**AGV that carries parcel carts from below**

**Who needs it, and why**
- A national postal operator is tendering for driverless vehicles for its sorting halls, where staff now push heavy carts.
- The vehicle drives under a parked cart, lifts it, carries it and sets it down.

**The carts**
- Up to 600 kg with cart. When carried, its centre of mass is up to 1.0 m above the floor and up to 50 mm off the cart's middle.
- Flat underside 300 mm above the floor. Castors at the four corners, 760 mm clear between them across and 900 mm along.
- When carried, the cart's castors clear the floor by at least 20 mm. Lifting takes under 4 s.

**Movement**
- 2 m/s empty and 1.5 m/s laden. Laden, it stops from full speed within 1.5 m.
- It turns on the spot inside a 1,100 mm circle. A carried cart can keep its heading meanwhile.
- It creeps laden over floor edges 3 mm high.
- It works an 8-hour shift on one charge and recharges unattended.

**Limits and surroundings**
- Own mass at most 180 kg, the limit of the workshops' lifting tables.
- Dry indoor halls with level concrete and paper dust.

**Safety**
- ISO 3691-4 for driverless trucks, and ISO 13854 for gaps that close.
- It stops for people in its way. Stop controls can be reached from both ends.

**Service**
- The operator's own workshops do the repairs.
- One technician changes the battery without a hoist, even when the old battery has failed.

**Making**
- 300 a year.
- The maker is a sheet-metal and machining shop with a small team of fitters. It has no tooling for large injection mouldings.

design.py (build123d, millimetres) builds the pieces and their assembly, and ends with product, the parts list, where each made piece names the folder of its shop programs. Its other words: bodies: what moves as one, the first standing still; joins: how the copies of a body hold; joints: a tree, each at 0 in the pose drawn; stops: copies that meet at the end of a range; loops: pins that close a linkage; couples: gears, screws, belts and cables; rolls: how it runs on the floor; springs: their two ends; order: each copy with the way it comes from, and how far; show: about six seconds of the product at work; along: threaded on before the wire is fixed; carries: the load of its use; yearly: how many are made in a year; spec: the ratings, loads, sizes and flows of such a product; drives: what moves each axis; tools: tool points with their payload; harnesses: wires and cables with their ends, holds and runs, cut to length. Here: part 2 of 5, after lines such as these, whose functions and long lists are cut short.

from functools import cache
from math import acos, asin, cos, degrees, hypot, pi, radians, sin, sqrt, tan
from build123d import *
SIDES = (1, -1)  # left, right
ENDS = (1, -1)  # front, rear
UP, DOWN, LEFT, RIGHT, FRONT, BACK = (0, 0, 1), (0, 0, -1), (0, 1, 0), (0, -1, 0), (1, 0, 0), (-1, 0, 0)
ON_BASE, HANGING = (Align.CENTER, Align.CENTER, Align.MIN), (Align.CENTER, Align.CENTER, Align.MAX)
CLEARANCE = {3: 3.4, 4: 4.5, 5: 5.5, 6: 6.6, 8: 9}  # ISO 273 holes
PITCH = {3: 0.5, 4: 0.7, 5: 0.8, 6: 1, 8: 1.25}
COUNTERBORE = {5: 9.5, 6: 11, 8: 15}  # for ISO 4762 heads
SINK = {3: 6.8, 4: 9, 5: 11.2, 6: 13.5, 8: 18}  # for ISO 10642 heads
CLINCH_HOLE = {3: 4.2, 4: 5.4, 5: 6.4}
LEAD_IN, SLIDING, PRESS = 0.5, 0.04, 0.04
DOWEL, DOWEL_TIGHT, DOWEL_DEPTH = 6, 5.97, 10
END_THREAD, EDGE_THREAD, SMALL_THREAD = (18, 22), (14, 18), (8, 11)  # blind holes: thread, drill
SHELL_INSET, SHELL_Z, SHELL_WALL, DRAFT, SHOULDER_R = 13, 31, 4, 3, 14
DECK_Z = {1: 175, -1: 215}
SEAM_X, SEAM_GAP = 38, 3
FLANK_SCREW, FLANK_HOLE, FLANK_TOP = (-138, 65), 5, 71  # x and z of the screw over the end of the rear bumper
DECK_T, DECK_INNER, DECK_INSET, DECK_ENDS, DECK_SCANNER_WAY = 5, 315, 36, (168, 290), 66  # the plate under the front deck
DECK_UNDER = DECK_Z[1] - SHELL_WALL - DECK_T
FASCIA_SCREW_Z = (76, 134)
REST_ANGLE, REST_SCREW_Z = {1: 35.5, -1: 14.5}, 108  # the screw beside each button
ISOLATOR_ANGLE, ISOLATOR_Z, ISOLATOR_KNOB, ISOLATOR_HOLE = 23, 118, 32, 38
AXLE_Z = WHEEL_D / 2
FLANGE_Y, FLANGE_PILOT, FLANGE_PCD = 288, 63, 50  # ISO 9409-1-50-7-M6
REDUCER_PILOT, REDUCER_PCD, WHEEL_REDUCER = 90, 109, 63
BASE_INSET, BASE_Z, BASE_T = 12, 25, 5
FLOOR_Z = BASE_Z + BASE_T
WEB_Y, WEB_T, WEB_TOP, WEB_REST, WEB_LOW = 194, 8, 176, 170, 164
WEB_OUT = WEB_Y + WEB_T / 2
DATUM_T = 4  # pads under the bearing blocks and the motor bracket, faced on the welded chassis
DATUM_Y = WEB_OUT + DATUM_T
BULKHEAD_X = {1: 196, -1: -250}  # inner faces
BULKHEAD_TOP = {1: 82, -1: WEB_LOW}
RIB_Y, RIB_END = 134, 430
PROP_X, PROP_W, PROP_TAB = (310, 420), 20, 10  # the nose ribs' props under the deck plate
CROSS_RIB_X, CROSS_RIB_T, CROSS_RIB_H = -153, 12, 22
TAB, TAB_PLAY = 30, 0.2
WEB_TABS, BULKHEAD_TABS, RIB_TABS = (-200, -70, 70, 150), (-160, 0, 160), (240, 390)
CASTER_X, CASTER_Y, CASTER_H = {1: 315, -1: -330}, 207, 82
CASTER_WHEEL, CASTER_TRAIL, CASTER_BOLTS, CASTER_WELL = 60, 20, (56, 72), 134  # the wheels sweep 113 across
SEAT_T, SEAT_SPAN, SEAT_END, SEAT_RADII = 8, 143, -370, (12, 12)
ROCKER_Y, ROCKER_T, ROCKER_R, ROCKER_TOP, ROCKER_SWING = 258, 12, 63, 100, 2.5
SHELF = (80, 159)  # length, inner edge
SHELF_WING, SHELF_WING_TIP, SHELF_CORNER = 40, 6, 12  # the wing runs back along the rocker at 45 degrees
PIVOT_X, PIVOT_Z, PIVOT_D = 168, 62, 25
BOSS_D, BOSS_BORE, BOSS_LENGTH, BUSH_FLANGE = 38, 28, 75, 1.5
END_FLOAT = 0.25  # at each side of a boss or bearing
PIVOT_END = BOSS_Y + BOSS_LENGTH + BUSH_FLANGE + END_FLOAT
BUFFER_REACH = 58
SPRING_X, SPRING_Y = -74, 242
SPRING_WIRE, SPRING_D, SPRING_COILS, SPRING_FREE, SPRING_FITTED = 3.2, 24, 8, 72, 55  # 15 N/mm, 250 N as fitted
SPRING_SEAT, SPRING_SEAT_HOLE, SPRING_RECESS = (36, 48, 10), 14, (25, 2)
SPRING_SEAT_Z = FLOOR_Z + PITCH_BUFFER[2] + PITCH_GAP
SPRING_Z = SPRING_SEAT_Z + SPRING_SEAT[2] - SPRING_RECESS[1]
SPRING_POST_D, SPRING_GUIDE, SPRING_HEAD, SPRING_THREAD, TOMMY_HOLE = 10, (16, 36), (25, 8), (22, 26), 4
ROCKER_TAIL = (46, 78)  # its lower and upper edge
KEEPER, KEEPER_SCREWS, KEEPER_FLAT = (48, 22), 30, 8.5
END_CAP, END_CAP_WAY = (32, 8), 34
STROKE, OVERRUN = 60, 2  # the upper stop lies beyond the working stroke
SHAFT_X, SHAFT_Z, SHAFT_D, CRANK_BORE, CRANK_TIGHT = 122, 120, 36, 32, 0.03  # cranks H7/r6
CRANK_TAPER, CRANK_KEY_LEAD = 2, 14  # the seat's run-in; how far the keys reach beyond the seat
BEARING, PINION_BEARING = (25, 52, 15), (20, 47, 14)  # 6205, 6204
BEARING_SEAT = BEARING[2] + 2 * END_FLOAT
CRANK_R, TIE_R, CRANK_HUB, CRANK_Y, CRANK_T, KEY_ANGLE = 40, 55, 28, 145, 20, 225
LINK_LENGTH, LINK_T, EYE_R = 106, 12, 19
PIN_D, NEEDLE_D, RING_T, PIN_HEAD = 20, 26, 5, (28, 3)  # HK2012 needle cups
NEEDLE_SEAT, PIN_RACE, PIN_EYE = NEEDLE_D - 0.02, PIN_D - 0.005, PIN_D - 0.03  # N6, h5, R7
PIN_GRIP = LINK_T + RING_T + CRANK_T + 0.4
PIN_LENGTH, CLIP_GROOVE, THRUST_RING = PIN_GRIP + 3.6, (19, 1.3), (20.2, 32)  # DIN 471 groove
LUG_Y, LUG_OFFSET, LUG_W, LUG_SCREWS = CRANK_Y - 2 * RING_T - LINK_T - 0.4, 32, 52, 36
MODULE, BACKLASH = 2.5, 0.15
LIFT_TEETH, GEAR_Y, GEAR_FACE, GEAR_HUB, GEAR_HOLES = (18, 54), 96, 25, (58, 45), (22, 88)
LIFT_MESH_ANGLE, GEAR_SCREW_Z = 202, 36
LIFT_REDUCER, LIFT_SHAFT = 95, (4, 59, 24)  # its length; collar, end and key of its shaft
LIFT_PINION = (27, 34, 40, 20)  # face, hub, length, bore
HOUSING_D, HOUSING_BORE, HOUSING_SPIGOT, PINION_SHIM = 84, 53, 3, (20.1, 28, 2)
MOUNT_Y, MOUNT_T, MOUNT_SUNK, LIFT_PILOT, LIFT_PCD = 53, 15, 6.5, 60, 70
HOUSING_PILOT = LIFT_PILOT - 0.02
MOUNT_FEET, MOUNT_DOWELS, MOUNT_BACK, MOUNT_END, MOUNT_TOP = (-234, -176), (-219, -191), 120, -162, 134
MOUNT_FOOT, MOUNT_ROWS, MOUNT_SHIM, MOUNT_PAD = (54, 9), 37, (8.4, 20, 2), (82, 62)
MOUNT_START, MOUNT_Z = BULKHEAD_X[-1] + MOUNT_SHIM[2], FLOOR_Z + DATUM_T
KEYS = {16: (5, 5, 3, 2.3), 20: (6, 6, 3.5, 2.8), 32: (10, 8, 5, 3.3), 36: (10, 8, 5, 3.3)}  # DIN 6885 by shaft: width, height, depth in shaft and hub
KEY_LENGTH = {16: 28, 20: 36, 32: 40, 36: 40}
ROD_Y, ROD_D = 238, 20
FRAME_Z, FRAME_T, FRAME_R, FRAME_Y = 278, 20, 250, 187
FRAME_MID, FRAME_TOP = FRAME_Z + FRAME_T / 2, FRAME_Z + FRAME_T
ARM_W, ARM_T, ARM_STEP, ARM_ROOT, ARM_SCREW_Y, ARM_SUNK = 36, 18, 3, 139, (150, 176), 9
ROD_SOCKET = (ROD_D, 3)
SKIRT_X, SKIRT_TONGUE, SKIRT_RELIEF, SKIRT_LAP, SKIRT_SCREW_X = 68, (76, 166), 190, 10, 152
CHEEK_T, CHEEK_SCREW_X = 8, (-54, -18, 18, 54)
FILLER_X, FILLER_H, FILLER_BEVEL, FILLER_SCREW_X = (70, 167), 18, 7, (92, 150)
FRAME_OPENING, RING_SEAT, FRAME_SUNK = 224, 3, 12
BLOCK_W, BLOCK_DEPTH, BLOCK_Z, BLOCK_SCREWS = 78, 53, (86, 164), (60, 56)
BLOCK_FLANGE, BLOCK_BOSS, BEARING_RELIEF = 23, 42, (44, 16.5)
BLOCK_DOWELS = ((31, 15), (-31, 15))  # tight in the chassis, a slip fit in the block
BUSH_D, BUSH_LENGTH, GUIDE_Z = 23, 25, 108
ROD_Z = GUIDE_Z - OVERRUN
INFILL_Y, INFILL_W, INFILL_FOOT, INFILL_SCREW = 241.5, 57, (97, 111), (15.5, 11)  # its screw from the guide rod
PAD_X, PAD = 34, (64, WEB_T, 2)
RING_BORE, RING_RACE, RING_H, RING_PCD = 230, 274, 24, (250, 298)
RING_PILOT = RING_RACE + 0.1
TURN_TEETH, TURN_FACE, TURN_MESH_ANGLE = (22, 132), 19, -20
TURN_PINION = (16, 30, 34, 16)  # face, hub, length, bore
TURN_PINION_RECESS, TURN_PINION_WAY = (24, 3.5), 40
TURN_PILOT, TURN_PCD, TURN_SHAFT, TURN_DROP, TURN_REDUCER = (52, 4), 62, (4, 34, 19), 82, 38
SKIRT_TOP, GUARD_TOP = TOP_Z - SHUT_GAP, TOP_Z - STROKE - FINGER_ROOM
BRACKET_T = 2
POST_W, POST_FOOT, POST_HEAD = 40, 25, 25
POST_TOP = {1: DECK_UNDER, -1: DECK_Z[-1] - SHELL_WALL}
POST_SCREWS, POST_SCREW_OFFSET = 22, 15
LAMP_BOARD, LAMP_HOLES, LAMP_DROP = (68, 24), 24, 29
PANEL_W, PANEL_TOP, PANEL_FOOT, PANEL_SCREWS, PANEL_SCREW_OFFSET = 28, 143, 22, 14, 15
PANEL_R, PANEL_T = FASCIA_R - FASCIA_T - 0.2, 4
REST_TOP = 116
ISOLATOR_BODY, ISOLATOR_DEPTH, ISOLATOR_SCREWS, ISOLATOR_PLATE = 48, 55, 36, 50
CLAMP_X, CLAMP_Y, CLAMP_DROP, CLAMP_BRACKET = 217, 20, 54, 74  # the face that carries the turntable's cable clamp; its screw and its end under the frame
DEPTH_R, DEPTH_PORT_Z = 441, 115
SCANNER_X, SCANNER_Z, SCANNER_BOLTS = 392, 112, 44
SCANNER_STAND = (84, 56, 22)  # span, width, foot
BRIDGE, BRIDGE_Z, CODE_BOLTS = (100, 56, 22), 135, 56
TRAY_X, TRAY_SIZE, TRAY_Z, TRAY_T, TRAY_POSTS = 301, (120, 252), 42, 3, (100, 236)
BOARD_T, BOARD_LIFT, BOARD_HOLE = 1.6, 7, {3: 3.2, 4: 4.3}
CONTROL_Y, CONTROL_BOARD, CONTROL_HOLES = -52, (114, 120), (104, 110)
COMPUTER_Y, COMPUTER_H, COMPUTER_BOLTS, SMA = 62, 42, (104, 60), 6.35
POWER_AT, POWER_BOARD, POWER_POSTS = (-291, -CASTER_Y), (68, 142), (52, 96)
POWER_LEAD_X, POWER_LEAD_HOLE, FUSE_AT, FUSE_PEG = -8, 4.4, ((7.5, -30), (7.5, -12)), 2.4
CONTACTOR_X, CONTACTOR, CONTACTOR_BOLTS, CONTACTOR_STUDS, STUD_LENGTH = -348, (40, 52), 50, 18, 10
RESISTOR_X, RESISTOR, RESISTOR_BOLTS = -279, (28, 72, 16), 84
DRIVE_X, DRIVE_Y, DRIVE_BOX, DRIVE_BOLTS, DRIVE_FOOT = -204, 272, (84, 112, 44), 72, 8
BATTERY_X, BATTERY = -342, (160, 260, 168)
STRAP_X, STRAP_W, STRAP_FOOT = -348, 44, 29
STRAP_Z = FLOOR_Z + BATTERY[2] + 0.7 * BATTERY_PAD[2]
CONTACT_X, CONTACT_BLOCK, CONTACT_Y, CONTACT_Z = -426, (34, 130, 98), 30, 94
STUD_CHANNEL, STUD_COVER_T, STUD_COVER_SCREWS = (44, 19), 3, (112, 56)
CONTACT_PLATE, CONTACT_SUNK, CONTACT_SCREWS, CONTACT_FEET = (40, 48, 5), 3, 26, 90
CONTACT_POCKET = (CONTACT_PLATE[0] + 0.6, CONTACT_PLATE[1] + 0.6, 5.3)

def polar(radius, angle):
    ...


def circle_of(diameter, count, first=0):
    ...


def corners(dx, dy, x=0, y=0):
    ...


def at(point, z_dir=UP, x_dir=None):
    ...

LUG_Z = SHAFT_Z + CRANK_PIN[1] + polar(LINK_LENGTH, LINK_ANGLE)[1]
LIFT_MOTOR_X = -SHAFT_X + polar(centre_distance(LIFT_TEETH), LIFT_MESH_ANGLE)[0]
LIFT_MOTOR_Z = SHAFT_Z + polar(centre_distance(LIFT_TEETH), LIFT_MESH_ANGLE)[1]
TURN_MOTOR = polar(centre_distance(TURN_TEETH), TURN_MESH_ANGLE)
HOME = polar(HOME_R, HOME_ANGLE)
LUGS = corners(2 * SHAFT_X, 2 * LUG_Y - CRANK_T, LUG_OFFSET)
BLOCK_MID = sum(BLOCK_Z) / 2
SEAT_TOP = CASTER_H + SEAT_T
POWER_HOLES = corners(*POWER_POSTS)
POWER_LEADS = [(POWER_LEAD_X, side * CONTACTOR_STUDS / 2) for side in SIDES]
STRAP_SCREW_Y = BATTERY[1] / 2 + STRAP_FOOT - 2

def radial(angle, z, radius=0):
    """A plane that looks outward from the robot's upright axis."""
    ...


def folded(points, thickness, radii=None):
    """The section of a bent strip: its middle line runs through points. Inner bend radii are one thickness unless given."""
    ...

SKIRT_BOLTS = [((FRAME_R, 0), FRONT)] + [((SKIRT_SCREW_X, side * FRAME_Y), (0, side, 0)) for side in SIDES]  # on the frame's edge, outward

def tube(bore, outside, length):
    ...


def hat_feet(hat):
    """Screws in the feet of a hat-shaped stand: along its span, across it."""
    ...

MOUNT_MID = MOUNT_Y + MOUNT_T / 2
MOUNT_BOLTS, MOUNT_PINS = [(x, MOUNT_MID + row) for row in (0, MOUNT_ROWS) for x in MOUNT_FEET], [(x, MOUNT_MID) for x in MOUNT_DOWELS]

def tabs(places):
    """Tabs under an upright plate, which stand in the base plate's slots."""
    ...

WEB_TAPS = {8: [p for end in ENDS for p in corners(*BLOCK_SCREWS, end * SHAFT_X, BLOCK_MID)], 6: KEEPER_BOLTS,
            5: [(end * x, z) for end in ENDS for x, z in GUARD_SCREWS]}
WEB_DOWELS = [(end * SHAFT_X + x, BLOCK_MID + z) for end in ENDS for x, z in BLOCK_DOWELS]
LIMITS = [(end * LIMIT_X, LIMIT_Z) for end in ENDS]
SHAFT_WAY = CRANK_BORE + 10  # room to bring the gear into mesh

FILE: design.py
def make_web():
    """One of the two lengthwise walls that carry the lift and the rockers; drawn in x and z."""
    rear, front, crest = BULKHEAD_X[-1], BULKHEAD_X[1], SHAFT_X - SHAFT_WAY / 2
    with BuildPart() as web:
        with BuildSketch():
            Polygon((rear, FLOOR_Z), (front, FLOOR_Z), (front, WEB_LOW - 20), (front - 20, WEB_LOW), (crest, WEB_LOW), (crest - 5, WEB_TOP),
                    (5 - crest, WEB_TOP), (-crest, WEB_LOW), (rear, WEB_LOW), align=None)
            add(tabs(WEB_TABS))
            with Locations((SHAFT_X, WEB_LOW), (-SHAFT_X, WEB_LOW)):
                SlotCenterToCenter(2 * (WEB_LOW - SHAFT_Z), SHAFT_WAY, rotation=90, mode=Mode.SUBTRACT)
            with Locations((0, WEB_REST)):
                RectangleRounded(2 * FILLER_X[0], WEB_TOP, 2, align=(Align.CENTER, Align.MIN), mode=Mode.SUBTRACT)  # for the frame's cheek
            with Locations((-6, AXLE_Z)):
                RectangleRounded(108, 104, 12, mode=Mode.SUBTRACT)  # for the wheel motor
            with Locations((DRIVE_X + 2, 90)):
                RectangleRounded(68, 104, 10, mode=Mode.SUBTRACT)  # for the drive's cables
        extrude(amount=WEB_T / 2, both=True)
        for size, places in (*WEB_TAPS.items(), (8, LIMITS), (DOWEL_TIGHT, WEB_DOWELS), (PIVOT_D, [(PIVOT_X, PIVOT_Z)])):
            with Locations(*places):
                Hole(size / 2)
    return web.part


def make_datum_pad():
    """Welded on a web under a bearing block. z is outward, y is up."""
    height = BLOCK_Z[1] - BLOCK_Z[0]
    with BuildPart() as pad:
        with BuildSketch():
            Rectangle(BLOCK_W, height)
            with Locations((0, height / 2)):
                SlotCenterToCenter(2 * (BLOCK_Z[1] - SHAFT_Z), SHAFT_WAY, rotation=90, mode=Mode.SUBTRACT)
        extrude(amount=DATUM_T)
        with GridLocations(*BLOCK_SCREWS, 2, 2):
            Hole(CLEARANCE[8] / 2)
        with Locations(*BLOCK_DOWELS):
            Hole(DOWEL_TIGHT / 2)
    return pad.part


def make_motor_pad():
    """Welded on the base plate under the motor bracket, and machined in the same clamping as the bearing blocks' pads."""
    with BuildPart() as pad:
        with BuildSketch():
            with Locations((sum(MOUNT_FEET) / 2, MOUNT_Y + MOUNT_FOOT[0] / 2)):
                RectangleRounded(*MOUNT_PAD, 4)
        extrude(amount=DATUM_T)
        with Locations(*MOUNT_BOLTS):
            Hole(CLEARANCE[8] / 2)
        with Locations(*MOUNT_PINS):
            Hole(DOWEL / 2 + 0.01)
    return pad.part


def make_rear_bulkhead():
    """Drawn in y and z."""
    wing = CASTER_Y + SEAT_SPAN / 2 + SEAT_T / 2
    half = [(wing, FLOOR_Z), (wing, SEAT_TOP + 5), (WEB_OUT + 25, SEAT_TOP + 5), (WEB_OUT + 5, SEAT_TOP + 25), (WEB_OUT + 5, BULKHEAD_TOP[-1])]
    with BuildPart() as wall:
        with BuildSketch():
            Polygon(*half, *[(-y, z) for y, z in reversed(half)], align=None)
            add(tabs(BULKHEAD_TABS))
            with Locations((-25, 85)):
                RectangleRounded(110, 70, 15, mode=Mode.SUBTRACT)
            with Locations((MOUNT_MID, MOUNT_BACK)):
                Circle(CLEARANCE[8] / 2, mode=Mode.SUBTRACT)
        extrude(amount=BASE_T / 2, both=True)
    return wall.part


def make_front_bulkhead():
    with BuildPart() as wall:
        with BuildSketch():
            with Locations((0, FLOOR_Z)):
                Rectangle(2 * WEB_OUT, BULKHEAD_TOP[1] - FLOOR_Z, align=(Align.CENTER, Align.MIN))
            add(tabs(BULKHEAD_TABS))
            with Locations((94, FLOOR_Z), (-94, FLOOR_Z)):
                RectangleRounded(64, 50, 10, mode=Mode.SUBTRACT)  # cable ways
        extrude(amount=BASE_T / 2, both=True)
    return wall.part


def make_cross_rib():
    """Takes the lift pinion's thrust from the motor bracket's toe to the webs."""
    with BuildPart() as rib:
        with BuildSketch():
            with Locations((0, FLOOR_Z)):
                Rectangle(2 * WEB_Y - WEB_T, CROSS_RIB_H, align=(Align.CENTER, Align.MIN))
            add(tabs(BULKHEAD_TABS))
        extrude(amount=CROSS_RIB_T / 2, both=True)
    return rib.part


def make_nose_rib():
    root = BULKHEAD_X[1] + BASE_T
    with BuildPart() as rib:
        with BuildSketch():
            Polygon((root, FLOOR_Z), (RIB_END, FLOOR_Z), (RIB_END, FLOOR_Z + 14), (root, BULKHEAD_TOP[1] - 6), align=None)
            add(tabs(RIB_TABS))
            with Locations(*[(x, FLOOR_Z) for x in PROP_X]):
                Rectangle(PROP_W, DECK_UNDER - FLOOR_Z, align=(Align.CENTER, Align.MIN))
            with Locations((PROP_X[0], DECK_UNDER)):
                RectangleRounded(PROP_TAB, 2 * (DECK_T - 1), 2)
        extrude(amount=BASE_T / 2, both=True)
    return rib.part


def bent_strip(points, thickness, width, radii=None):
    """A bracket with this middle line in y and z, and its width along x."""
    with BuildPart() as strip:
        with BuildSketch(Plane.YZ):
            add(folded(points, thickness, radii))
        extrude(amount=width / 2, both=True)
    return strip.part


SEAT_LINE = [(-SEAT_SPAN / 2, FLOOR_Z), (-SEAT_SPAN / 2, SEAT_TOP - SEAT_T / 2), (SEAT_SPAN / 2, SEAT_TOP - SEAT_T / 2), (SEAT_SPAN / 2, FLOOR_Z)]
SEAT_LENGTH = BULKHEAD_X[-1] - BASE_T - SEAT_END
SEAT_X = SEAT_END + SEAT_LENGTH / 2
CONTACTOR_FEET, RESISTOR_FEET = circle_of(CONTACTOR_BOLTS, 2, 90), circle_of(RESISTOR_BOLTS, 2, 90)
SEAT_TAPS = {8: corners(*CASTER_BOLTS, CASTER_X[-1] - SEAT_X), 6: [(STRAP_X - SEAT_X, side * (CASTER_Y - STRAP_SCREW_Y)) for side in SIDES],
             4: [(middle + x - SEAT_X, y) for middle, holes in ((POWER_AT[0], POWER_HOLES), (CONTACTOR_X, CONTACTOR_FEET), (RESISTOR_X, RESISTOR_FEET)) for x, y in holes]}


def make_caster_seat():
    with BuildPart() as seat:
        add(bent_strip(SEAT_LINE, SEAT_T, SEAT_LENGTH, SEAT_RADII))
        for size, places in SEAT_TAPS.items():
            with Locations(*[(x, y, SEAT_TOP) for x, y in places]):
                Hole(size / 2)
    return seat.part


# ---------------------------------------------------------------- rockers


def make_rocker_plate():
    """Drawn in x and z."""
    nose, under, heel = CASTER_X[1] + SHELF[0] / 2 - 8, AXLE_Z - ROCKER_R, PIVOT_X + BUFFER_REACH + 20
    tail = SPRING_X - SPRING_SEAT[0] / 2
    with BuildPart() as plate:
        with BuildSketch():
            with Locations((0, AXLE_Z)):
                Circle(ROCKER_R)
            Polygon((0, under), (heel, under), (heel + 28, CASTER_WHEEL + 2), (nose, CASTER_H - 14), (nose, ROCKER_TOP), (PIVOT_X, ROCKER_TOP + 5),
                    (polar(ROCKER_R, 68)[0], AXLE_Z + polar(ROCKER_R, 68)[1]), align=None)
            Polygon((tail, ROCKER_TAIL[1]), (tail, ROCKER_TAIL[0]), (0, ROCKER_TAIL[0]), (0, AXLE_Z + ROCKER_R - 1), align=None)
            with Locations((SPRING_X, SPRING_SEAT_Z - TAB_PLAY)):
                Rectangle(SPRING_SEAT[0], SPRING_SEAT[2] + TAB_PLAY, align=(Align.CENTER, Align.MIN), mode=Mode.SUBTRACT)
            with Locations((PIVOT_X, PIVOT_Z)):
                Circle(BOSS_D / 2 + 0.1, mode=Mode.SUBTRACT)
        extrude(amount=ROCKER_T / 2, both=True)
        with Locations((0, AXLE_Z)):
            Hole(REDUCER_PILOT / 2)
            with Locations(*circle_of(REDUCER_PCD, 8, 22.5)):
                Hole(2.5)
    return plate.part


def make_rocker_shelf():
    """Carries a front caster. Its wing leads the caster's moment into the rocker along both seams."""
    half, inner, root = SHELF[0] / 2, SHELF[1] - CASTER_Y, ROCKER_Y - CASTER_Y
    back, tip = -half - SHELF_WING, root - SHELF_WING_TIP
    with BuildPart() as shelf:
        with BuildSketch() as outline:
            Polygon((-half, inner), (half, inner), (half, root), (back, root), (back, tip), (-half, tip - SHELF_WING), align=None)
            chamfer(outline.vertices().group_by(Axis.Y)[-1].sort_by(Axis.X)[-1], SHELF_CORNER)
            fillet(outline.vertices().sort_by(Axis.Y)[:3], SHELF_CORNER)
        extrude(amount=ROCKER_T)
        with GridLocations(*CASTER_BOLTS, 2, 2):
            Hole(4)
    return shelf.part


def make_spring_seat():
    """Welded from outside into the slot in a rocker's tail. The spring stands in its recess, and it lands on the pitch buffer."""
    with BuildPart() as seat:
        with BuildSketch() as outline:
            Rectangle(*SPRING_SEAT[:2])
            fillet(outline.vertices().group_by(Axis.Y)[0], 12)
        extrude(amount=SPRING_SEAT[2])
        with Locations((0, 0, SPRING_SEAT[2])):
            CounterBoreHole(SPRING_SEAT_HOLE / 2, SPRING_RECESS[0] / 2, SPRING_RECESS[1])
    return seat.part


def make_rocker_spring():
    return tube(SPRING_D - 2 * SPRING_WIRE, SPRING_D, SPRING_FITTED)


SPRING_TOP = SPRING_Z + SPRING_FITTED - FLOOR_Z


def make_spring_post():
    """Guides a rocker's spring and pitch buffer. Its screw draws it down on the base plate, which sets the preload."""
    with BuildPart() as post:
        add(stepped((SPRING_POST_D, 0, SPRING_TOP), (SPRING_GUIDE[0], SPRING_TOP - SPRING_GUIDE[1], SPRING_TOP), (SPRING_HEAD[0], SPRING_TOP, SPRING_TOP + SPRING_HEAD[1])))
        chamfer(rims(post), LEAD_IN)
        with Locations(at((0, 0, 0), DOWN)):
            Hole(3, SPRING_THREAD[0])
            Hole(2.5, SPRING_THREAD[1])
        with Locations(at((0, 0, SPRING_TOP + SPRING_HEAD[1] / 2), LEFT)):
            Hole(TOMMY_HOLE / 2)
    return post.part


def rims(part):
    """The round edges at both ends of a turned piece."""
    rings = part.edges().filter_by(GeomType.CIRCLE).group_by(Axis.Z)
    return rings[0] + rings[-1]


def make_pivot_boss():
    with BuildPart() as boss:
        add(tube(BOSS_BORE, BOSS_D, BOSS_LENGTH))
        chamfer(rims(boss), LEAD_IN)
    return boss.part


def tapped_rod(diameter, length):
    """A ground rod about z with an M8 thread in each end."""
    with BuildPart() as rod:
        Cylinder((diameter - SLIDING) / 2, length)
        chamfer(rims(rod), 2 * LEAD_IN)
        with Locations(Pos(0, 0, length / 2), Pos(0, 0, -length / 2) * Rot(180, 0, 0)):
            Hole(4, END_THREAD[0])
            Hole(3.4, END_THREAD[1])
    return rod.part


KEEPER_SLOT = (WEB_T / 2 - WEB_Y + BASE_T / 2, BASE_T + 1)  # place along the axle, width


def make_pivot_axle():
    with BuildPart() as axle:
        add(tapped_rod(PIVOT_D, 2 * PIVOT_END))
        with Locations((0, KEEPER_FLAT, KEEPER_SLOT[0])):
            Box(PIVOT_D, PIVOT_D, KEEPER_SLOT[1], align=(Align.CENTER, Align.MIN, Align.CENTER), mode=Mode.SUBTRACT)
    return axle.part


def make_keeper_plate():
    with BuildPart() as keeper:
        with BuildSketch():
            RectangleRounded(*KEEPER, 3)
            with GridLocations(KEEPER_SCREWS, 0, 2, 1):
                Circle(CLEARANCE[6] / 2, mode=Mode.SUBTRACT)
        extrude(amount=BASE_T)
    return keeper.part


def make_end_cap():
    with BuildPart() as cap:
        Cylinder(END_CAP[0] / 2, END_CAP[1], align=ON_BASE)
        chamfer(rims(cap), LEAD_IN)
        with Locations((0, 0, END_CAP[1])):
            CounterSinkHole(CLEARANCE[8] / 2, SINK[8] / 2, counter_sink_angle=90)
    return cap.part


# ---------------------------------------------------------------- lift


def blind_seat(diameter, depth):
    """The room of a blind seat under z = 0, with its lead-in."""
    with BuildPart() as room:
        Cylinder(diameter / 2, depth, align=HANGING)
        Cone(diameter / 2, diameter / 2 + LEAD_IN, LEAD_IN, align=HANGING)
    return room.part


def keyed_bore(bore, angle=0):
    with BuildSketch() as hole:
        Circle(bore / 2)
        Rectangle(bore / 2 + KEYS[bore][3], KEYS[bore][0], rotation=angle, align=(Align.MIN, Align.CENTER))
    return hole.sketch


def parallel_key(bore):
    """DIN 6885 A, lying in the +x side of a shaft about z."""
    width, height, depth, _ = KEYS[bore]
    with BuildPart() as key:
        with BuildSketch(Plane.YZ.offset(bore / 2 - depth)):
            SlotOverall(KEY_LENGTH[bore], width, rotation=90)
        extrude(amount=height)
    return key.part


def teeth(count):
    """Involute outline, 20 degrees, with a tooth on +x."""
    pitch = MODULE * count / 2
    base, tip, root = pitch * cos(radians(20)), pitch + MODULE, pitch - 1.25 * MODULE
    involute = lambda r: degrees(tan(acos(base / r)) - acos(base / r))
    half = lambda r: 90 / count - degrees(BACKLASH / 2 / pitch) + involute(pitch) - involute(r)
    foot, step = max(base, root), 360 / count
    with BuildLine() as tooth:
        for way in (1, -1):
            ThreePointArc(*[polar(r, way * half(r)) for r in (foot, pitch, tip)])
            if foot > root:
                Line(polar(root, way * half(foot)), polar(foot, way * half(foot)))
        Line(polar(tip, -half(tip)), polar(tip, half(tip)))
        Line(polar(root, half(foot)), polar(root, step - half(foot)))
    return Face(Wire([edge.rotate(Axis.Z, k * step) for k in range(count) for edge in tooth.edges()]))


def make_lift_gear():
    with BuildPart() as gear:
        extrude(teeth(LIFT_TEETH[1]), amount=GEAR_FACE, dir=UP)
        Cylinder(GEAR_HUB[0] / 2, GEAR_HUB[1], align=ON_BASE)
        with Locations((0, 0, GEAR_HUB[1]), Rot(180, 0, 0)):
            CounterSinkHole(SHAFT_D / 2, SHAFT_D / 2 + LEAD_IN, counter_sink_angle=90)
        extrude(keyed_bore(SHAFT_D), amount=GEAR_HUB[1], mode=Mode.SUBTRACT)
        with Locations(*circle_of(GEAR_HOLES[1], 6, 30)):
            Hole(GEAR_HOLES[0] / 2)
        with Locations(radial(0, GEAR_SCREW_Z, GEAR_HUB[0] / 2)):
            Hole(3, 12)
    return gear.part


def pinion(count, face, hub, length, bore, recess=None):
    with BuildPart() as wheel:
        extrude(teeth(count), amount=face, dir=UP)
        Cylinder(hub / 2, length, align=ON_BASE)
        with Locations((0, 0, length)):
            CounterSinkHole(bore / 2, bore / 2 + LEAD_IN, counter_sink_angle=90)
        extrude(keyed_bore(bore), amount=length, mode=Mode.SUBTRACT)
        if recess:
            Cylinder(recess[0] / 2, recess[1], align=ON_BASE, mode=Mode.SUBTRACT)
    return wheel.part


def make_lift_pinion():
    return pinion(LIFT_TEETH[0], *LIFT_PINION)


def make_turn_pinion():
    return pinion(TURN_TEETH[0], *TURN_PINION, TURN_PINION_RECESS)


SHAFT_STEPS = [(SHAFT_D - SLIDING, CRANK_Y), (CRANK_BORE - SLIDING, DATUM_Y + END_FLOAT), (BEARING[0] + 0.01, DATUM_Y + END_FLOAT + BEARING[2])]  # diameter, half length
CRANK_SEAT = (CRANK_BORE + CRANK_TIGHT, CRANK_Y + CRANK_T)
CRANK_KEY_Y, GEAR_KEY_Y = CRANK_SEAT[1] + CRANK_KEY_LEAD - KEY_LENGTH[CRANK_BORE] / 2, GEAR_Y - GEAR_HUB[1] / 2
KEY_TURNS = (0, 180)  # two keys run through each crank's whole hub
CRANK_KEYS = [Pos(0, 0, -side * CRANK_KEY_Y) * Rot(0, 0, turn) for side in SIDES for turn in KEY_TURNS]


def make_cross_shaft():
    """A crank slides on by hand until its keys have clocked it, and is pressed only over the length of its hub."""
    with BuildPart() as shaft:
        for diameter, half in SHAFT_STEPS:
            Cylinder(diameter / 2, 2 * half)
            chamfer(rims(shaft), LEAD_IN)
        Cylinder(CRANK_SEAT[0] / 2, 2 * CRANK_SEAT[1])
        with Locations(*[at((0, 0, side * CRANK_SEAT[1]), (0, 0, side)) for side in SIDES]):
            Cone(CRANK_SEAT[0] / 2, SHAFT_STEPS[1][0] / 2, CRANK_TAPER, align=ON_BASE)
        with Locations(*CRANK_KEYS):
            add(parallel_key(CRANK_BORE), mode=Mode.SUBTRACT)
        with Locations((0, 0, -GEAR_KEY_Y)):
            add(parallel_key(SHAFT_D), mode=Mode.SUBTRACT)
    return shaft.part


CRANK_EYES = [(CRANK_R, 0), (0, TIE_R)]


def make_bell_crank():
    with BuildPart() as crank:
        with BuildSketch():
            Polygon((0, 0), *CRANK_EYES, align=None)
            offset(amount=EYE_R)
            Circle(CRANK_HUB)
        extrude(amount=CRANK_T / 2, both=True)
        for face in SIDES:
            with Locations(at((0, 0, face * CRANK_T / 2), (0, 0, face))):
                CounterSinkHole(CRANK_BORE / 2, CRANK_BORE / 2 + LEAD_IN, counter_sink_angle=90)
            with Locations(*[at((x, y, face * CRANK_T / 2), (0, 0, face)) for x, y in CRANK_EYES]):
                CounterSinkHole(PIN_EYE / 2, PIN_D / 2 + LEAD_IN, counter_sink_angle=90)
        for turn in KEY_TURNS:
            extrude(keyed_bore(CRANK_BORE, KEY_ANGLE + turn), amount=CRANK_T, both=True, mode=Mode.SUBTRACT)
    return crank.part


def rod_with_eyes(length, width, shift=0):
    with BuildPart() as rod:
        with BuildSketch():
            with Locations((length / 2, shift)):
                Rectangle(length, width)
            with Locations((0, 0), (length, 0)):
                Circle(EYE_R)
        extrude(amount=LINK_T / 2, both=True)
        with Locations((0, 0, LINK_T / 2), (length, 0, LINK_T / 2)):
            CounterSinkHole(NEEDLE_SEAT / 2, NEEDLE_D / 2 + LEAD_IN, counter_sink_angle=90)
    return rod.part


def make_lift_link():
    return rod_with_eyes(LINK_LENGTH, 20, -3)


def make_tie_rod():
    """Its bar lies high, to clear the wheel motor."""
    return rod_with_eyes(2 * SHAFT_X, 22, EYE_R - 11)


def make_link_pin():
    with BuildPart() as pin:
        Cylinder(PIN_HEAD[0] / 2, PIN_HEAD[1], align=ON_BASE)
        Cylinder(PIN_RACE / 2, PIN_LENGTH, align=HANGING)
        chamfer(rims(pin), LEAD_IN)
        with Locations((0, 0, -PIN_GRIP - CLIP_GROOVE[1])):
            add(tube(CLIP_GROOVE[0], PIN_D + 1, CLIP_GROOVE[1]), mode=Mode.SUBTRACT)
    return pin.part


def make_thrust_ring():
    return tube(*THRUST_RING, RING_T)


LUG_TOP = FRAME_Z - LUG_Z


def make_frame_lug():
    with BuildPart() as lug:
        with BuildSketch() as outline:
            Polygon((LUG_W / 2, LUG_TOP), (-LUG_W / 2, LUG_TOP), (-LUG_W / 2, -EYE_R), (LUG_W / 2, -EYE_R), align=None)
            chamfer(outline.vertices().group_by(Axis.Y)[0], 15)
        extrude(amount=CRANK_T / 2, both=True)
        with Locations((0, 0, CRANK_T / 2)):
            CounterSinkHole(PIN_EYE / 2, PIN_D / 2 + LEAD_IN, counter_sink_angle=90)
        with Locations(*[at((k * LUG_SCREWS / 2, LUG_TOP, 0), LEFT) for k in (1, -1)]):
            Hole(4, EDGE_THREAD[0])
            Hole(3.4, EDGE_THREAD[1])
    return lug.part


INFILL_TAPS = [(k * INFILL_SCREW[0], BLOCK_Z[1] - BLOCK_MID, ROD_Y + INFILL_SCREW[1] - DATUM_Y) for k in (1, -1)]


def make_bearing_block():
    """Holds a cross shaft's bearing and a guide rod's bushes. z is outward from its pad, y is up."""
    low, high = BLOCK_Z[0] - BLOCK_MID, BLOCK_Z[1] - BLOCK_MID
    with BuildPart() as block:
        Box(BLOCK_W, high - low, BLOCK_FLANGE, align=ON_BASE)
        Box(BLOCK_BOSS, high - low, BLOCK_DEPTH, align=ON_BASE)
        with Locations(at((0, SHAFT_Z - BLOCK_MID, 0), DOWN)):
            add(blind_seat(BEARING[1], BEARING_SEAT), mode=Mode.SUBTRACT)
            Hole(BEARING_RELIEF[0] / 2, BEARING_RELIEF[1])
        with Locations(at((0, low, ROD_Y - DATUM_Y), RIGHT)):
            CounterBoreHole(BUSH_D / 2, END_CAP_WAY / 2, GUIDE_Z - BLOCK_Z[0])
        with Locations((0, low, ROD_Y - DATUM_Y)):  # the end cap's room is open outward
            Box(END_CAP_WAY, GUIDE_Z - BLOCK_Z[0], END_CAP_WAY, align=(Align.CENTER, Align.MIN, Align.MIN), mode=Mode.SUBTRACT)
        with Locations(at((0, high, ROD_Y - DATUM_Y), LEFT)):
            CounterSinkHole(BUSH_D / 2, BUSH_D / 2 + LEAD_IN, 5, counter_sink_angle=90)
        with GridLocations(*BLOCK_SCREWS, 2, 2):
            Hole(CLEARANCE[8] / 2)
        with Locations(*BLOCK_DOWELS):
            Hole(DOWEL / 2 + 0.01)
        with Locations(*[at(place, LEFT) for place in INFILL_TAPS]):
            Hole(2, SMALL_THREAD[0])
            Hole(1.65, SMALL_THREAD[1])
    return block.part


ROD_LENGTH = FRAME_TOP + ARM_STEP + ROD_SOCKET[1] - ROD_Z


def make_guide_rod():
    return tapped_rod(ROD_D, ROD_LENGTH)


ARM_HOLES, ARM_HEEL = [(0, y - ROD_Y) for y in ARM_SCREW_Y], FRAME_Y - 1 - ROD_Y


def make_guide_arm():
    """Reaches from the top of the frame to a guide rod, and stays a finger's room over deck and guard. The rod is at its origin, y is outward."""
    with BuildPart() as arm:
        with BuildSketch() as outline:
            Rectangle(ARM_W, ROD_Y - ARM_ROOT, align=(Align.CENTER, Align.MAX))
            fillet(outline.vertices().group_by(Axis.Y)[0], 6)
            Circle(ARM_W / 2)
        extrude(amount=ARM_T)
        with Locations((0, ARM_HEEL)):
            Box(2 * ARM_W, ROD_Y, ARM_STEP, align=(Align.CENTER, Align.MIN, Align.MIN), mode=Mode.SUBTRACT)
        with Locations(at((0, 0, ARM_STEP), DOWN)):
            add(blind_seat(*ROD_SOCKET), mode=Mode.SUBTRACT)
        with Locations((0, 0, ARM_T)):
            CounterSinkHole(CLEARANCE[8] / 2, SINK[8] / 2, counter_sink_angle=90)
            with Locations(*ARM_HOLES):
                CounterBoreHole(CLEARANCE[8] / 2, COUNTERBORE[8] / 2, ARM_SUNK)
    return arm.part


LIFT_HOLES = circle_of(LIFT_PCD, 4, 135)  # on the reducer, whose x points back; the first lies behind the gear, the others take the pinion's housing too
LIFT_BOLTS = [(LIFT_MOTOR_X - x, LIFT_MOTOR_Z + z) for x, z in LIFT_HOLES]
LIFT_PINION_END, TURN_PINION_END = LIFT_SHAFT[0] + LIFT_PINION[2], TURN_SHAFT[0] + TURN_PINION[2]
PINION_BEARING_Z = LIFT_PINION_END + PINION_SHIM[2]
HOUSING_ROOM, HOUSING_LENGTH = PINION_BEARING_Z - 1 - MOUNT_T, PINION_BEARING_Z + PINION_BEARING[2] + 1 - MOUNT_T
GEAR_WAY = ((LIFT_MOTOR_X + SHAFT_X, SHAFT_Z - LIFT_MOTOR_Z), MODULE * (LIFT_TEETH[1] + 2) + 6)  # centre, diameter


def make_pinion_housing():
    """Centres in the motor bracket's bore and holds a bearing beyond the lift pinion."""
    with BuildPart() as housing:
        Cylinder(HOUSING_D / 2, HOUSING_LENGTH, align=ON_BASE)
        Cylinder(HOUSING_PILOT / 2, HOUSING_SPIGOT, align=HANGING)
        chamfer(rims(housing), LEAD_IN)
        Hole(PINION_BEARING[1] / 2)
        with Locations((0, 0, HOUSING_ROOM)):
            Cylinder(HOUSING_BORE / 2, HOUSING_LENGTH, align=HANGING, mode=Mode.SUBTRACT)
            Cone(PINION_BEARING[1] / 2 + LEAD_IN, PINION_BEARING[1] / 2, LEAD_IN, align=ON_BASE, mode=Mode.SUBTRACT)
            with Locations(GEAR_WAY[0]):
                Cylinder(GEAR_WAY[1] / 2, HOUSING_LENGTH, align=HANGING, mode=Mode.SUBTRACT)
        with Locations(*LIFT_HOLES[1:]):
            Hole(CLEARANCE[6] / 2)
    return housing.part

def make_motor_bracket():
    """Drawn in x and z; the reducer lies on its +z face, and its foot reaches under the pinion. Pad and dowels alone locate it: a peeled shim fills the gap to the bulkhead."""
    with BuildPart() as bracket:
        with BuildSketch():
            Polygon((MOUNT_START, MOUNT_Z), (MOUNT_END, MOUNT_Z), (MOUNT_END, MOUNT_TOP - 24), (MOUNT_END - 24, MOUNT_TOP), (MOUNT_START, MOUNT_TOP), align=None)
        extrude(amount=MOUNT_T / 2, both=True)
        with Locations((MOUNT_START, MOUNT_Z, MOUNT_T / 2)):
            Box(MOUNT_END - MOUNT_START, MOUNT_FOOT[1], MOUNT_FOOT[0], align=(Align.MIN, Align.MIN, Align.MAX))
        with Locations((LIFT_MOTOR_X, LIFT_MOTOR_Z)):
            Hole(LIFT_PILOT / 2)
        with Locations(*LIFT_BOLTS[1:]):
            Hole(CLEARANCE[6] / 2)
        with Locations(at((*LIFT_BOLTS[0], -MOUNT_T / 2), DOWN)):
            CounterBoreHole(CLEARANCE[6] / 2, COUNTERBORE[6] / 2, MOUNT_SUNK)
        with Locations(*[at((x, MOUNT_Z, MOUNT_MID - y), RIGHT) for x, y in MOUNT_BOLTS]):
            Hole(4, EDGE_THREAD[0])
            Hole(3.4, EDGE_THREAD[1])
        with Locations(at((MOUNT_START, MOUNT_BACK, 0), BACK)):
            Hole(4, END_THREAD[0])
            Hole(3.4, END_THREAD[1])
        with Locations(*[at((x, MOUNT_Z, 0), RIGHT) for x in MOUNT_DOWELS]):
            Hole(DOWEL_TIGHT / 2, DOWEL_DEPTH)
    return bracket.part


TURN_BOLTS = [(TURN_MOTOR[0] + x, TURN_MOTOR[1] + y) for x, y in circle_of(TURN_PCD, 4, 45)]
LUG_BOLTS = [(x + k * LUG_SCREWS / 2, y) for x, y in LUGS for k in (1, -1)]
ARM_BOLTS = [place for y in ARM_SCREW_Y for place in corners(2 * SHAFT_X, 2 * y)]
CLAMP_BRACKET_BOLTS = [(CLAMP_X - PANEL_SCREW_OFFSET, CLAMP_Y + k * PANEL_SCREWS / 2) for k in (1, -1)]
FRAME_EDGE_TAPS = {4: [((end * x, end * y), (end * a, end * b, 0)) for end in ENDS for (x, y), (a, b, _) in SKIRT_BOLTS],
                   6: [((x, side * FRAME_Y), (0, side, 0)) for side in SIDES for x in CHEEK_SCREW_X]}


def make_lift_frame():
    with BuildPart() as frame:
        with BuildSketch() as outline:
            Circle(FRAME_R)
            Rectangle(2 * FRAME_R, 2 * FRAME_Y, mode=Mode.INTERSECT)
            fillet([v for v in outline.vertices() if abs(v.Y) > 1], 10)
            Circle(FRAME_OPENING / 2, mode=Mode.SUBTRACT)
        extrude(amount=FRAME_T)
        with Locations((0, 0, FRAME_T)):
            add(blind_seat(RING_PILOT, RING_SEAT), mode=Mode.SUBTRACT)
            with Locations(*circle_of(RING_PCD[0], 8, 22.5), *ARM_BOLTS, HOME):
                Hole(4)
            with Locations(*LUG_BOLTS):
                CounterBoreHole(CLEARANCE[8] / 2, COUNTERBORE[8] / 2, FRAME_SUNK)
            with Locations(*TURN_BOLTS):
                CounterBoreHole(CLEARANCE[5] / 2, COUNTERBORE[5] / 2, FRAME_SUNK)
            with Locations(TURN_MOTOR):
                Hole(TURN_PINION_WAY / 2)
        with Locations(at((*TURN_MOTOR, 0), DOWN)):
            add(blind_seat(*TURN_PILOT), mode=Mode.SUBTRACT)
        with Locations(*[at((x, y, 0), DOWN) for x, y in CLAMP_BRACKET_BOLTS]):
            Hole(2, SMALL_THREAD[0])
            Hole(1.65, SMALL_THREAD[1])
        for size, places in FRAME_EDGE_TAPS.items():
            with Locations(*[at((x, y, FRAME_T / 2), out) for (x, y), out in places]):
                Hole(size / 2, EDGE_THREAD[0])
                Hole((size - PITCH[size]) / 2, EDGE_THREAD[1])
    return frame.part


def make_frame_cheek():
    """Shuts the frame's side between the guide rods, and stands on the rest pads when lowered. Drawn in x and z."""
    with BuildPart() as cheek:
        with BuildSketch():
            with Locations((0, SKIRT_TOP)):
                RectangleRounded(2 * (SKIRT_X - 1), SKIRT_TOP - WEB_REST - PAD[2] - STROKE, 1, align=(Align.CENTER, Align.MAX))
        extrude(amount=CHEEK_T)
        with Locations(*[(x, FRAME_MID, CHEEK_T) for x in CHEEK_SCREW_X]):
            CounterSinkHole(CLEARANCE[6] / 2, SINK[6] / 2, counter_sink_angle=90)
    return cheek.part


def make_rest_pad():
    with BuildPart() as pad:
        with BuildSketch():
            RectangleRounded(*PAD[:2], 1)
        extrude(amount=PAD[2])
    return pad.part


# ---------------------------------------------------------------- brackets


INFILL_LOW, INFILL_HIGH = BLOCK_Z[1] + BRACKET_T / 2, DECK_Z[-1] - SHELL_WALL
INFILL_LINE = [(-INFILL_FOOT[1], INFILL_LOW), (-INFILL_FOOT[0], INFILL_LOW), (-INFILL_FOOT[0], INFILL_HIGH), (SEAM_X + 14, INFILL_HIGH),
               (INFILL_FOOT[0] + 3, INFILL_LOW), (INFILL_FOOT[1], INFILL_LOW)]
INFILL_BOLTS = corners(2 * (SHAFT_X - INFILL_SCREW[0]), 2 * (ROD_Y + INFILL_SCREW[1]))
INFILL_HOLES = [(x, y, BLOCK_Z[1]) for x, y in corners(2 * (ROD_Y + INFILL_SCREW[1] - INFILL_Y), 2 * (SHAFT_X - INFILL_SCREW[0]))]  # for either side


def make_deck_infill():
    """Shuts the deck between two guide rods, where the shells are open to slide past them. y is forward."""
    with BuildPart() as infill:
        add(bent_strip(INFILL_LINE, BRACKET_T, INFILL_W))
        with Locations(*INFILL_HOLES):
            Hole(CLEARANCE[4] / 2)
    return infill.part


def post_line(end):
    low, high = FLOOR_Z + BRACKET_T / 2, POST_TOP[end] - BRACKET_T / 2
    return [(POST_FOOT, low), (0, low), (0, high), (-POST_HEAD, high)]


def shell_post(end):
    """Carries the shell on its head and, at the corners, a lamp board on its face."""
    with BuildPart() as post:
        add(bent_strip(post_line(end), BRACKET_T, POST_W))
        with Locations(*[(k * POST_SCREWS / 2, POST_SCREW_OFFSET, FLOOR_Z) for k in (1, -1)]):
            Hole(CLEARANCE[4] / 2)
        with Locations((0, -POST_SCREW_OFFSET, DECK_Z[end])):
            Hole(CLINCH_HOLE[5] / 2)
        with Locations(*[at((k * LAMP_HOLES / 2, 0, DECK_Z[end] - LAMP_DROP), LEFT) for k in (1, -1)]):
            Hole(CLINCH_HOLE[3] / 2)
    return post.part


def make_front_post():
    return shell_post(1)


def make_rear_post():
    return shell_post(-1)


PANEL_BOLTS = [(k * PANEL_SCREWS / 2, -PANEL_SCREW_OFFSET, FLOOR_Z) for k in (1, -1)]


def angle_line(top):
    return [(-PANEL_FOOT, FLOOR_Z + PANEL_T / 2), (-PANEL_T / 2, FLOOR_Z + PANEL_T / 2), (-PANEL_T / 2, top)]


def floor_angle(top):
    with BuildPart() as angle:
        add(bent_strip(angle_line(top), PANEL_T, PANEL_W))
        with Locations(*PANEL_BOLTS):
            Hole(CLEARANCE[4] / 2)
    return angle.part


def tapped_angle(top, screw_z):
    with BuildPart() as angle:
        add(floor_angle(top))
        with Locations(at((0, 0, screw_z), LEFT)):
            Hole(2)
    return angle.part


def make_button_rest():
    """Backs the fascia beyond a button, so that a blow on it is borne at both sides."""
    return tapped_angle(REST_TOP, REST_SCREW_Z)


def make_flank_bracket():
    """Holds the rear shell's lower corner beside the wheel."""
    return tapped_angle(FLANK_TOP, FLANK_SCREW[1])


def make_panel_bracket():
    """Carries a fascia or a depth camera on its face, y = 0."""
    with BuildPart() as bracket:
        add(floor_angle(PANEL_TOP))
        with Locations(*[at((0, 0, z), LEFT) for z in FASCIA_SCREW_Z]):
            Hole(CLINCH_HOLE[4] / 2)
        with Locations(at((0, 0, DEPTH_PORT_Z), LEFT)):
            Hole(8.5)
    return bracket.part


ISOLATOR_HOLES = corners(ISOLATOR_SCREWS, ISOLATOR_SCREWS)
ISOLATOR_TOP = ISOLATOR_Z + ISOLATOR_PLATE / 2


def make_isolator_bracket():
    """Carries the isolator behind its face, y = 0, and the rear fascia on it."""
    face = Plane((0, 0, ISOLATOR_Z), x_dir=FRONT, z_dir=LEFT)
    with BuildPart() as bracket:
        add(floor_angle(ISOLATOR_TOP))
        with BuildSketch(face):
            RectangleRounded(ISOLATOR_PLATE, ISOLATOR_PLATE, 4)
        extrude(amount=-PANEL_T)
        with Locations(face):
            Hole(ISOLATOR_KNOB / 2 + 1)
            with Locations(*ISOLATOR_HOLES):
                CounterSinkHole(CLEARANCE[4] / 2, SINK[4] / 2, counter_sink_angle=90)
        with Locations(at((0, 0, FASCIA_SCREW_Z[0]), LEFT)):
            Hole(2)
    return bracket.part


def make_clamp_bracket():
    """Hangs under the lift frame, and carries the clamp at the moving end of the turntable's cable loop."""
    return tapped_angle(FLOOR_Z + CLAMP_BRACKET, FLOOR_Z + CLAMP_DROP)


def hat_line(span, foot, low, top):
    low, top = low + BRACKET_T / 2, top - BRACKET_T / 2
    half = [(span / 2, top), (span / 2, low), (span / 2 + foot, low)]
    return [(-y, z) for y, z in reversed(half)] + half


SCANNER_LINE = hat_line(*SCANNER_STAND[::2], FLOOR_Z, SCANNER_Z)
BRIDGE_LINE = hat_line(*BRIDGE[::2], FLOOR_Z, BRIDGE_Z)
STRAP_LINE = hat_line(BATTERY[1] + BRACKET_T + 1, STRAP_FOOT + 3, SEAT_TOP, STRAP_Z + BRACKET_T)


def make_scanner_stand():
    with BuildPart() as stand:
        add(bent_strip(SCANNER_LINE, BRACKET_T, SCANNER_STAND[1]))
        with Locations(*[(x, y, FLOOR_Z) for y, x in hat_feet(SCANNER_STAND) + corners(SCANNER_BOLTS, SCANNER_BOLTS)]):
            Hole(CLEARANCE[4] / 2)
    return stand.part


def make_camera_bridge():
    with BuildPart() as bridge:
        add(bent_strip(BRIDGE_LINE, BRACKET_T, BRIDGE[1]))
        with Locations(*[(x, y, FLOOR_Z) for y, x in hat_feet(BRIDGE) + circle_of(CODE_BOLTS, 2)]):
            Hole(CLEARANCE[4] / 2)
        with BuildSketch(Plane.XZ):
            with Locations((0, BRIDGE_Z - 36)):
                RectangleRounded(34, 48, 8)  # cable way
        extrude(amount=BRIDGE[0], both=True, mode=Mode.SUBTRACT)
    return bridge.part


def make_battery_strap():
    with BuildPart() as strap:
        add(bent_strip(STRAP_LINE, BRACKET_T, STRAP_W))
        with Locations(*[(0, side * STRAP_SCREW_Y, SEAT_TOP) for side in SIDES]):
            Hole(CLEARANCE[6] / 2)
    return strap.part


CONTROL_STUDS = corners(*CONTROL_HOLES, 0, CONTROL_Y)
COMPUTER_FEET = corners(*COMPUTER_BOLTS, 0, COMPUTER_Y)


def make_electronics_tray():
    with BuildPart() as tray:
        with BuildSketch():
            RectangleRounded(*TRAY_SIZE, 5)
            for size, places in ((CLEARANCE[4], corners(*TRAY_POSTS)), (CLINCH_HOLE[3], CONTROL_STUDS), (CLINCH_HOLE[4], COMPUTER_FEET)):
                with Locations(*places):
                    Circle(size / 2, mode=Mode.SUBTRACT)
        extrude(amount=TRAY_T)
    return tray.part


CONTACT_STUDS = corners(2 * CONTACT_Y, CONTACT_SCREWS, 0, CONTACT_Z)
COVER_BOLTS = corners(*STUD_COVER_SCREWS, 0, CONTACT_Z)


def make_contact_block():
    """The charging contacts' insulator, with their studs sunk in a channel; it is the battery's rear stop too. z is outward, y is up from the floor."""
    depth, width, height = CONTACT_BLOCK
    with BuildPart() as block:
        with Locations((0, FLOOR_Z)):
            Box(width, height, depth, align=(Align.CENTER, Align.MIN, Align.MIN))
        with BuildSketch(Plane.XY.offset(depth)):
            with Locations((CONTACT_Y, CONTACT_Z), (-CONTACT_Y, CONTACT_Z)):
                RectangleRounded(*CONTACT_POCKET)
        extrude(amount=-CONTACT_SUNK, mode=Mode.SUBTRACT)
        with Locations((0, CONTACT_Z)):
            Box(width, *STUD_CHANNEL, align=ON_BASE, mode=Mode.SUBTRACT)
        with Locations(*CONTACT_STUDS):
            Hole(CLEARANCE[5] / 2)
        with Locations(*[at((x, y, 0), DOWN) for x, y in COVER_BOLTS]):
            Hole(1.5, SMALL_THREAD[0])
            Hole(1.25, SMALL_THREAD[1])
        with Locations(*[at((side * CONTACT_FEET / 2, FLOOR_Z, depth / 2), RIGHT) for side in SIDES]):
            Hole(3, END_THREAD[0])
            Hole(2.5, END_THREAD[1])
    return block.part


def make_stud_cover():
    """Shuts the studs' channel toward the battery."""
    with BuildPart() as cover:
        with BuildSketch():
            with Locations((0, FLOOR_Z + 1)):
                RectangleRounded(CONTACT_BLOCK[1], CONTACT_BLOCK[2] - 1, 2, align=(Align.CENTER, Align.MIN))
        extrude(amount=STUD_COVER_T)
        with Locations(*[(x, y, STUD_COVER_T) for x, y in COVER_BOLTS]):
            CounterSinkHole(CLEARANCE[3] / 2, SINK[3] / 2, counter_sink_angle=90)
    return cover.part


def make_contact_plate():
    with BuildPart() as plate:
        with BuildSketch():
            RectangleRounded(*CONTACT_PLATE[:2], 5)
        extrude(amount=CONTACT_PLATE[2])
        with Locations(*[(0, k * CONTACT_SCREWS / 2, CONTACT_PLATE[2]) for k in (1, -1)]):
            CounterSinkHole(CLEARANCE[5] / 2, SINK[5] / 2, counter_sink_angle=90)
    return plate.part


def bare_board(size, holes, hole):
    with BuildPart() as board:
        with BuildSketch():
            Rectangle(*size)
            with Locations(*holes):
                Circle(hole / 2, mode=Mode.SUBTRACT)
        extrude(amount=BOARD_T)
    return board.part


def make_power_board():
    with BuildPart() as board:
        add(bare_board(POWER_BOARD, POWER_HOLES, BOARD_HOLE[4]))
        for size, places in ((POWER_LEAD_HOLE, POWER_LEADS), (FUSE_PEG, FUSE_AT)):
            with Locations(*places):
                Hole(size / 2)
    return board.part


def make_control_board():
    return bare_board(CONTROL_BOARD, corners(*CONTROL_HOLES), BOARD_HOLE[3])


def make_lamp_board():
    return bare_board(LAMP_BOARD, circle_of(LAMP_HOLES, 2), BOARD_HOLE[3])




def stepped(*steps):
    """A body of revolution about z from (diameter, from, to) steps."""
    with BuildPart() as body:
        for diameter, low, high in steps:
            with Locations((0, 0, low)):
                Cylinder(diameter / 2, high - low, align=ON_BASE)
    return body.part


def square_body(side, low, high):
    with BuildPart() as body:
        with BuildSketch(Plane.XY.offset(low)) as section:
            Rectangle(side, side)
            chamfer(section.vertices(), side / 10)
        extrude(amount=high - low)
    return body.part


def servo(frame, length, box_at, box):
    """Stator, brake and encoder cap of a servo motor, behind its flange at z = 0, with the box that its leads leave."""
    with BuildPart() as motor:
        add(square_body(frame, 57 - length, 0))
        add(square_body(frame, 20 - length, 55 - length))
        add(stepped((frame - 8, -length, 0)))
        with Locations(box_at):
            Box(*box)
        add(stepped((frame / 2 + 1, 63 - length, -10), (frame * 0.7 + 1, 33 - length, 41 - length), (12.1, 6 - length, 0)), mode=Mode.SUBTRACT)
    return motor.part


def rotor(frame, length, nose):
    """Shaft, magnets and brake disc."""
    return stepped((12, 7 - length, nose), (frame / 2, 63.1 - length, -10.1), (frame * 0.7, 34 - length, 40 - length))


def make_wheel_motor():
    return servo(80, 145, (45, 0, -17), (14, 30, 20))


def make_wheel_rotor():
    return rotor(80, 145, 50)


def make_wheel_reducer():
    with BuildPart() as case:
        add(stepped((REDUCER_PILOT - 0.03, 0, 12), (84, 12, 24), (118, -8, 0), (94, -43, -8)))
        add(square_body(80, -WHEEL_REDUCER, -43))
        chamfer(case.edges().filter_by(GeomType.CIRCLE).group_by(Axis.Z)[-2].sort_by(SortBy.RADIUS)[-1], 1)
        add(stepped((63.2, 12, 24), (72.1, -30.1, 12.1), (12.1, -WHEEL_REDUCER, 0)), mode=Mode.SUBTRACT)
        with Locations(*circle_of(REDUCER_PCD, 8, 22.5)):
            Hole(CLEARANCE[5] / 2, 10)
    return case.part


def make_wheel_flange():
    """The reducer's planet carrier; its face is z = 0."""
    with BuildPart() as flange:
        add(stepped((FLANGE_PILOT - SLIDING, -18, 0), (72, -60, -18)))
        add(stepped((12.5, -60, -42)), mode=Mode.SUBTRACT)
        add(blind_seat(FLANGE_PILOT / 2, 6), mode=Mode.SUBTRACT)
        with Locations(*circle_of(FLANGE_PCD, 8)[1:]):
            Hole(3, 13)
        with Locations(circle_of(FLANGE_PCD, 8)[0]):
            Hole((DOWEL + 0.01) / 2, 7)  # ISO 9409-1 pin hole, H7
    return flange.part


def make_lift_motor():
    return servo(60, 143, (0, 36, -100), (30, 16, 26))


def make_lift_rotor():
    return rotor(60, 143, 50)


def make_lift_reducer():
    with BuildPart() as case:
        add(stepped((LIFT_PILOT - 0.03, 0, 3), (80, -78, 0)))
        chamfer(case.edges().sort_by(Axis.Z)[-1], LEAD_IN)
        add(square_body(62, -LIFT_REDUCER, -78))
        add(stepped((25.1, -15, 3), (56.1, -60.1, -14.9), (12.1, -LIFT_REDUCER, 0)), mode=Mode.SUBTRACT)
        with Locations(*LIFT_HOLES):
            Hole(3, 13)
    return case.part


def output_shaft(bore, collar, end, key, screw, *inside):
    """A reducer's keyed output shaft, with its planet carrier."""
    with BuildPart() as shaft:
        add(stepped((bore - 0.02, collar, end), *inside))
        chamfer(shaft.edges().sort_by(Axis.Z)[-1], LEAD_IN)
        with Locations((0, 0, key)):
            add(parallel_key(bore), mode=Mode.SUBTRACT)
        with Locations((0, 0, end)):
            Hole(screw / 2, 15)
    return shaft.part


def make_lift_output():
    with BuildPart() as carrier:
        add(output_shaft(LIFT_PINION[3], *LIFT_SHAFT, 6, (25, -15, LIFT_SHAFT[0]), (56, -60, -15)))
        add(stepped((12.5, -60, -44)), mode=Mode.SUBTRACT)
    return carrier.part


def make_turn_motor():
    return servo(60, 128, (38, 14, -110), (22, 24, 20))


def make_turn_rotor():
    return rotor(60, 128, 27.5)
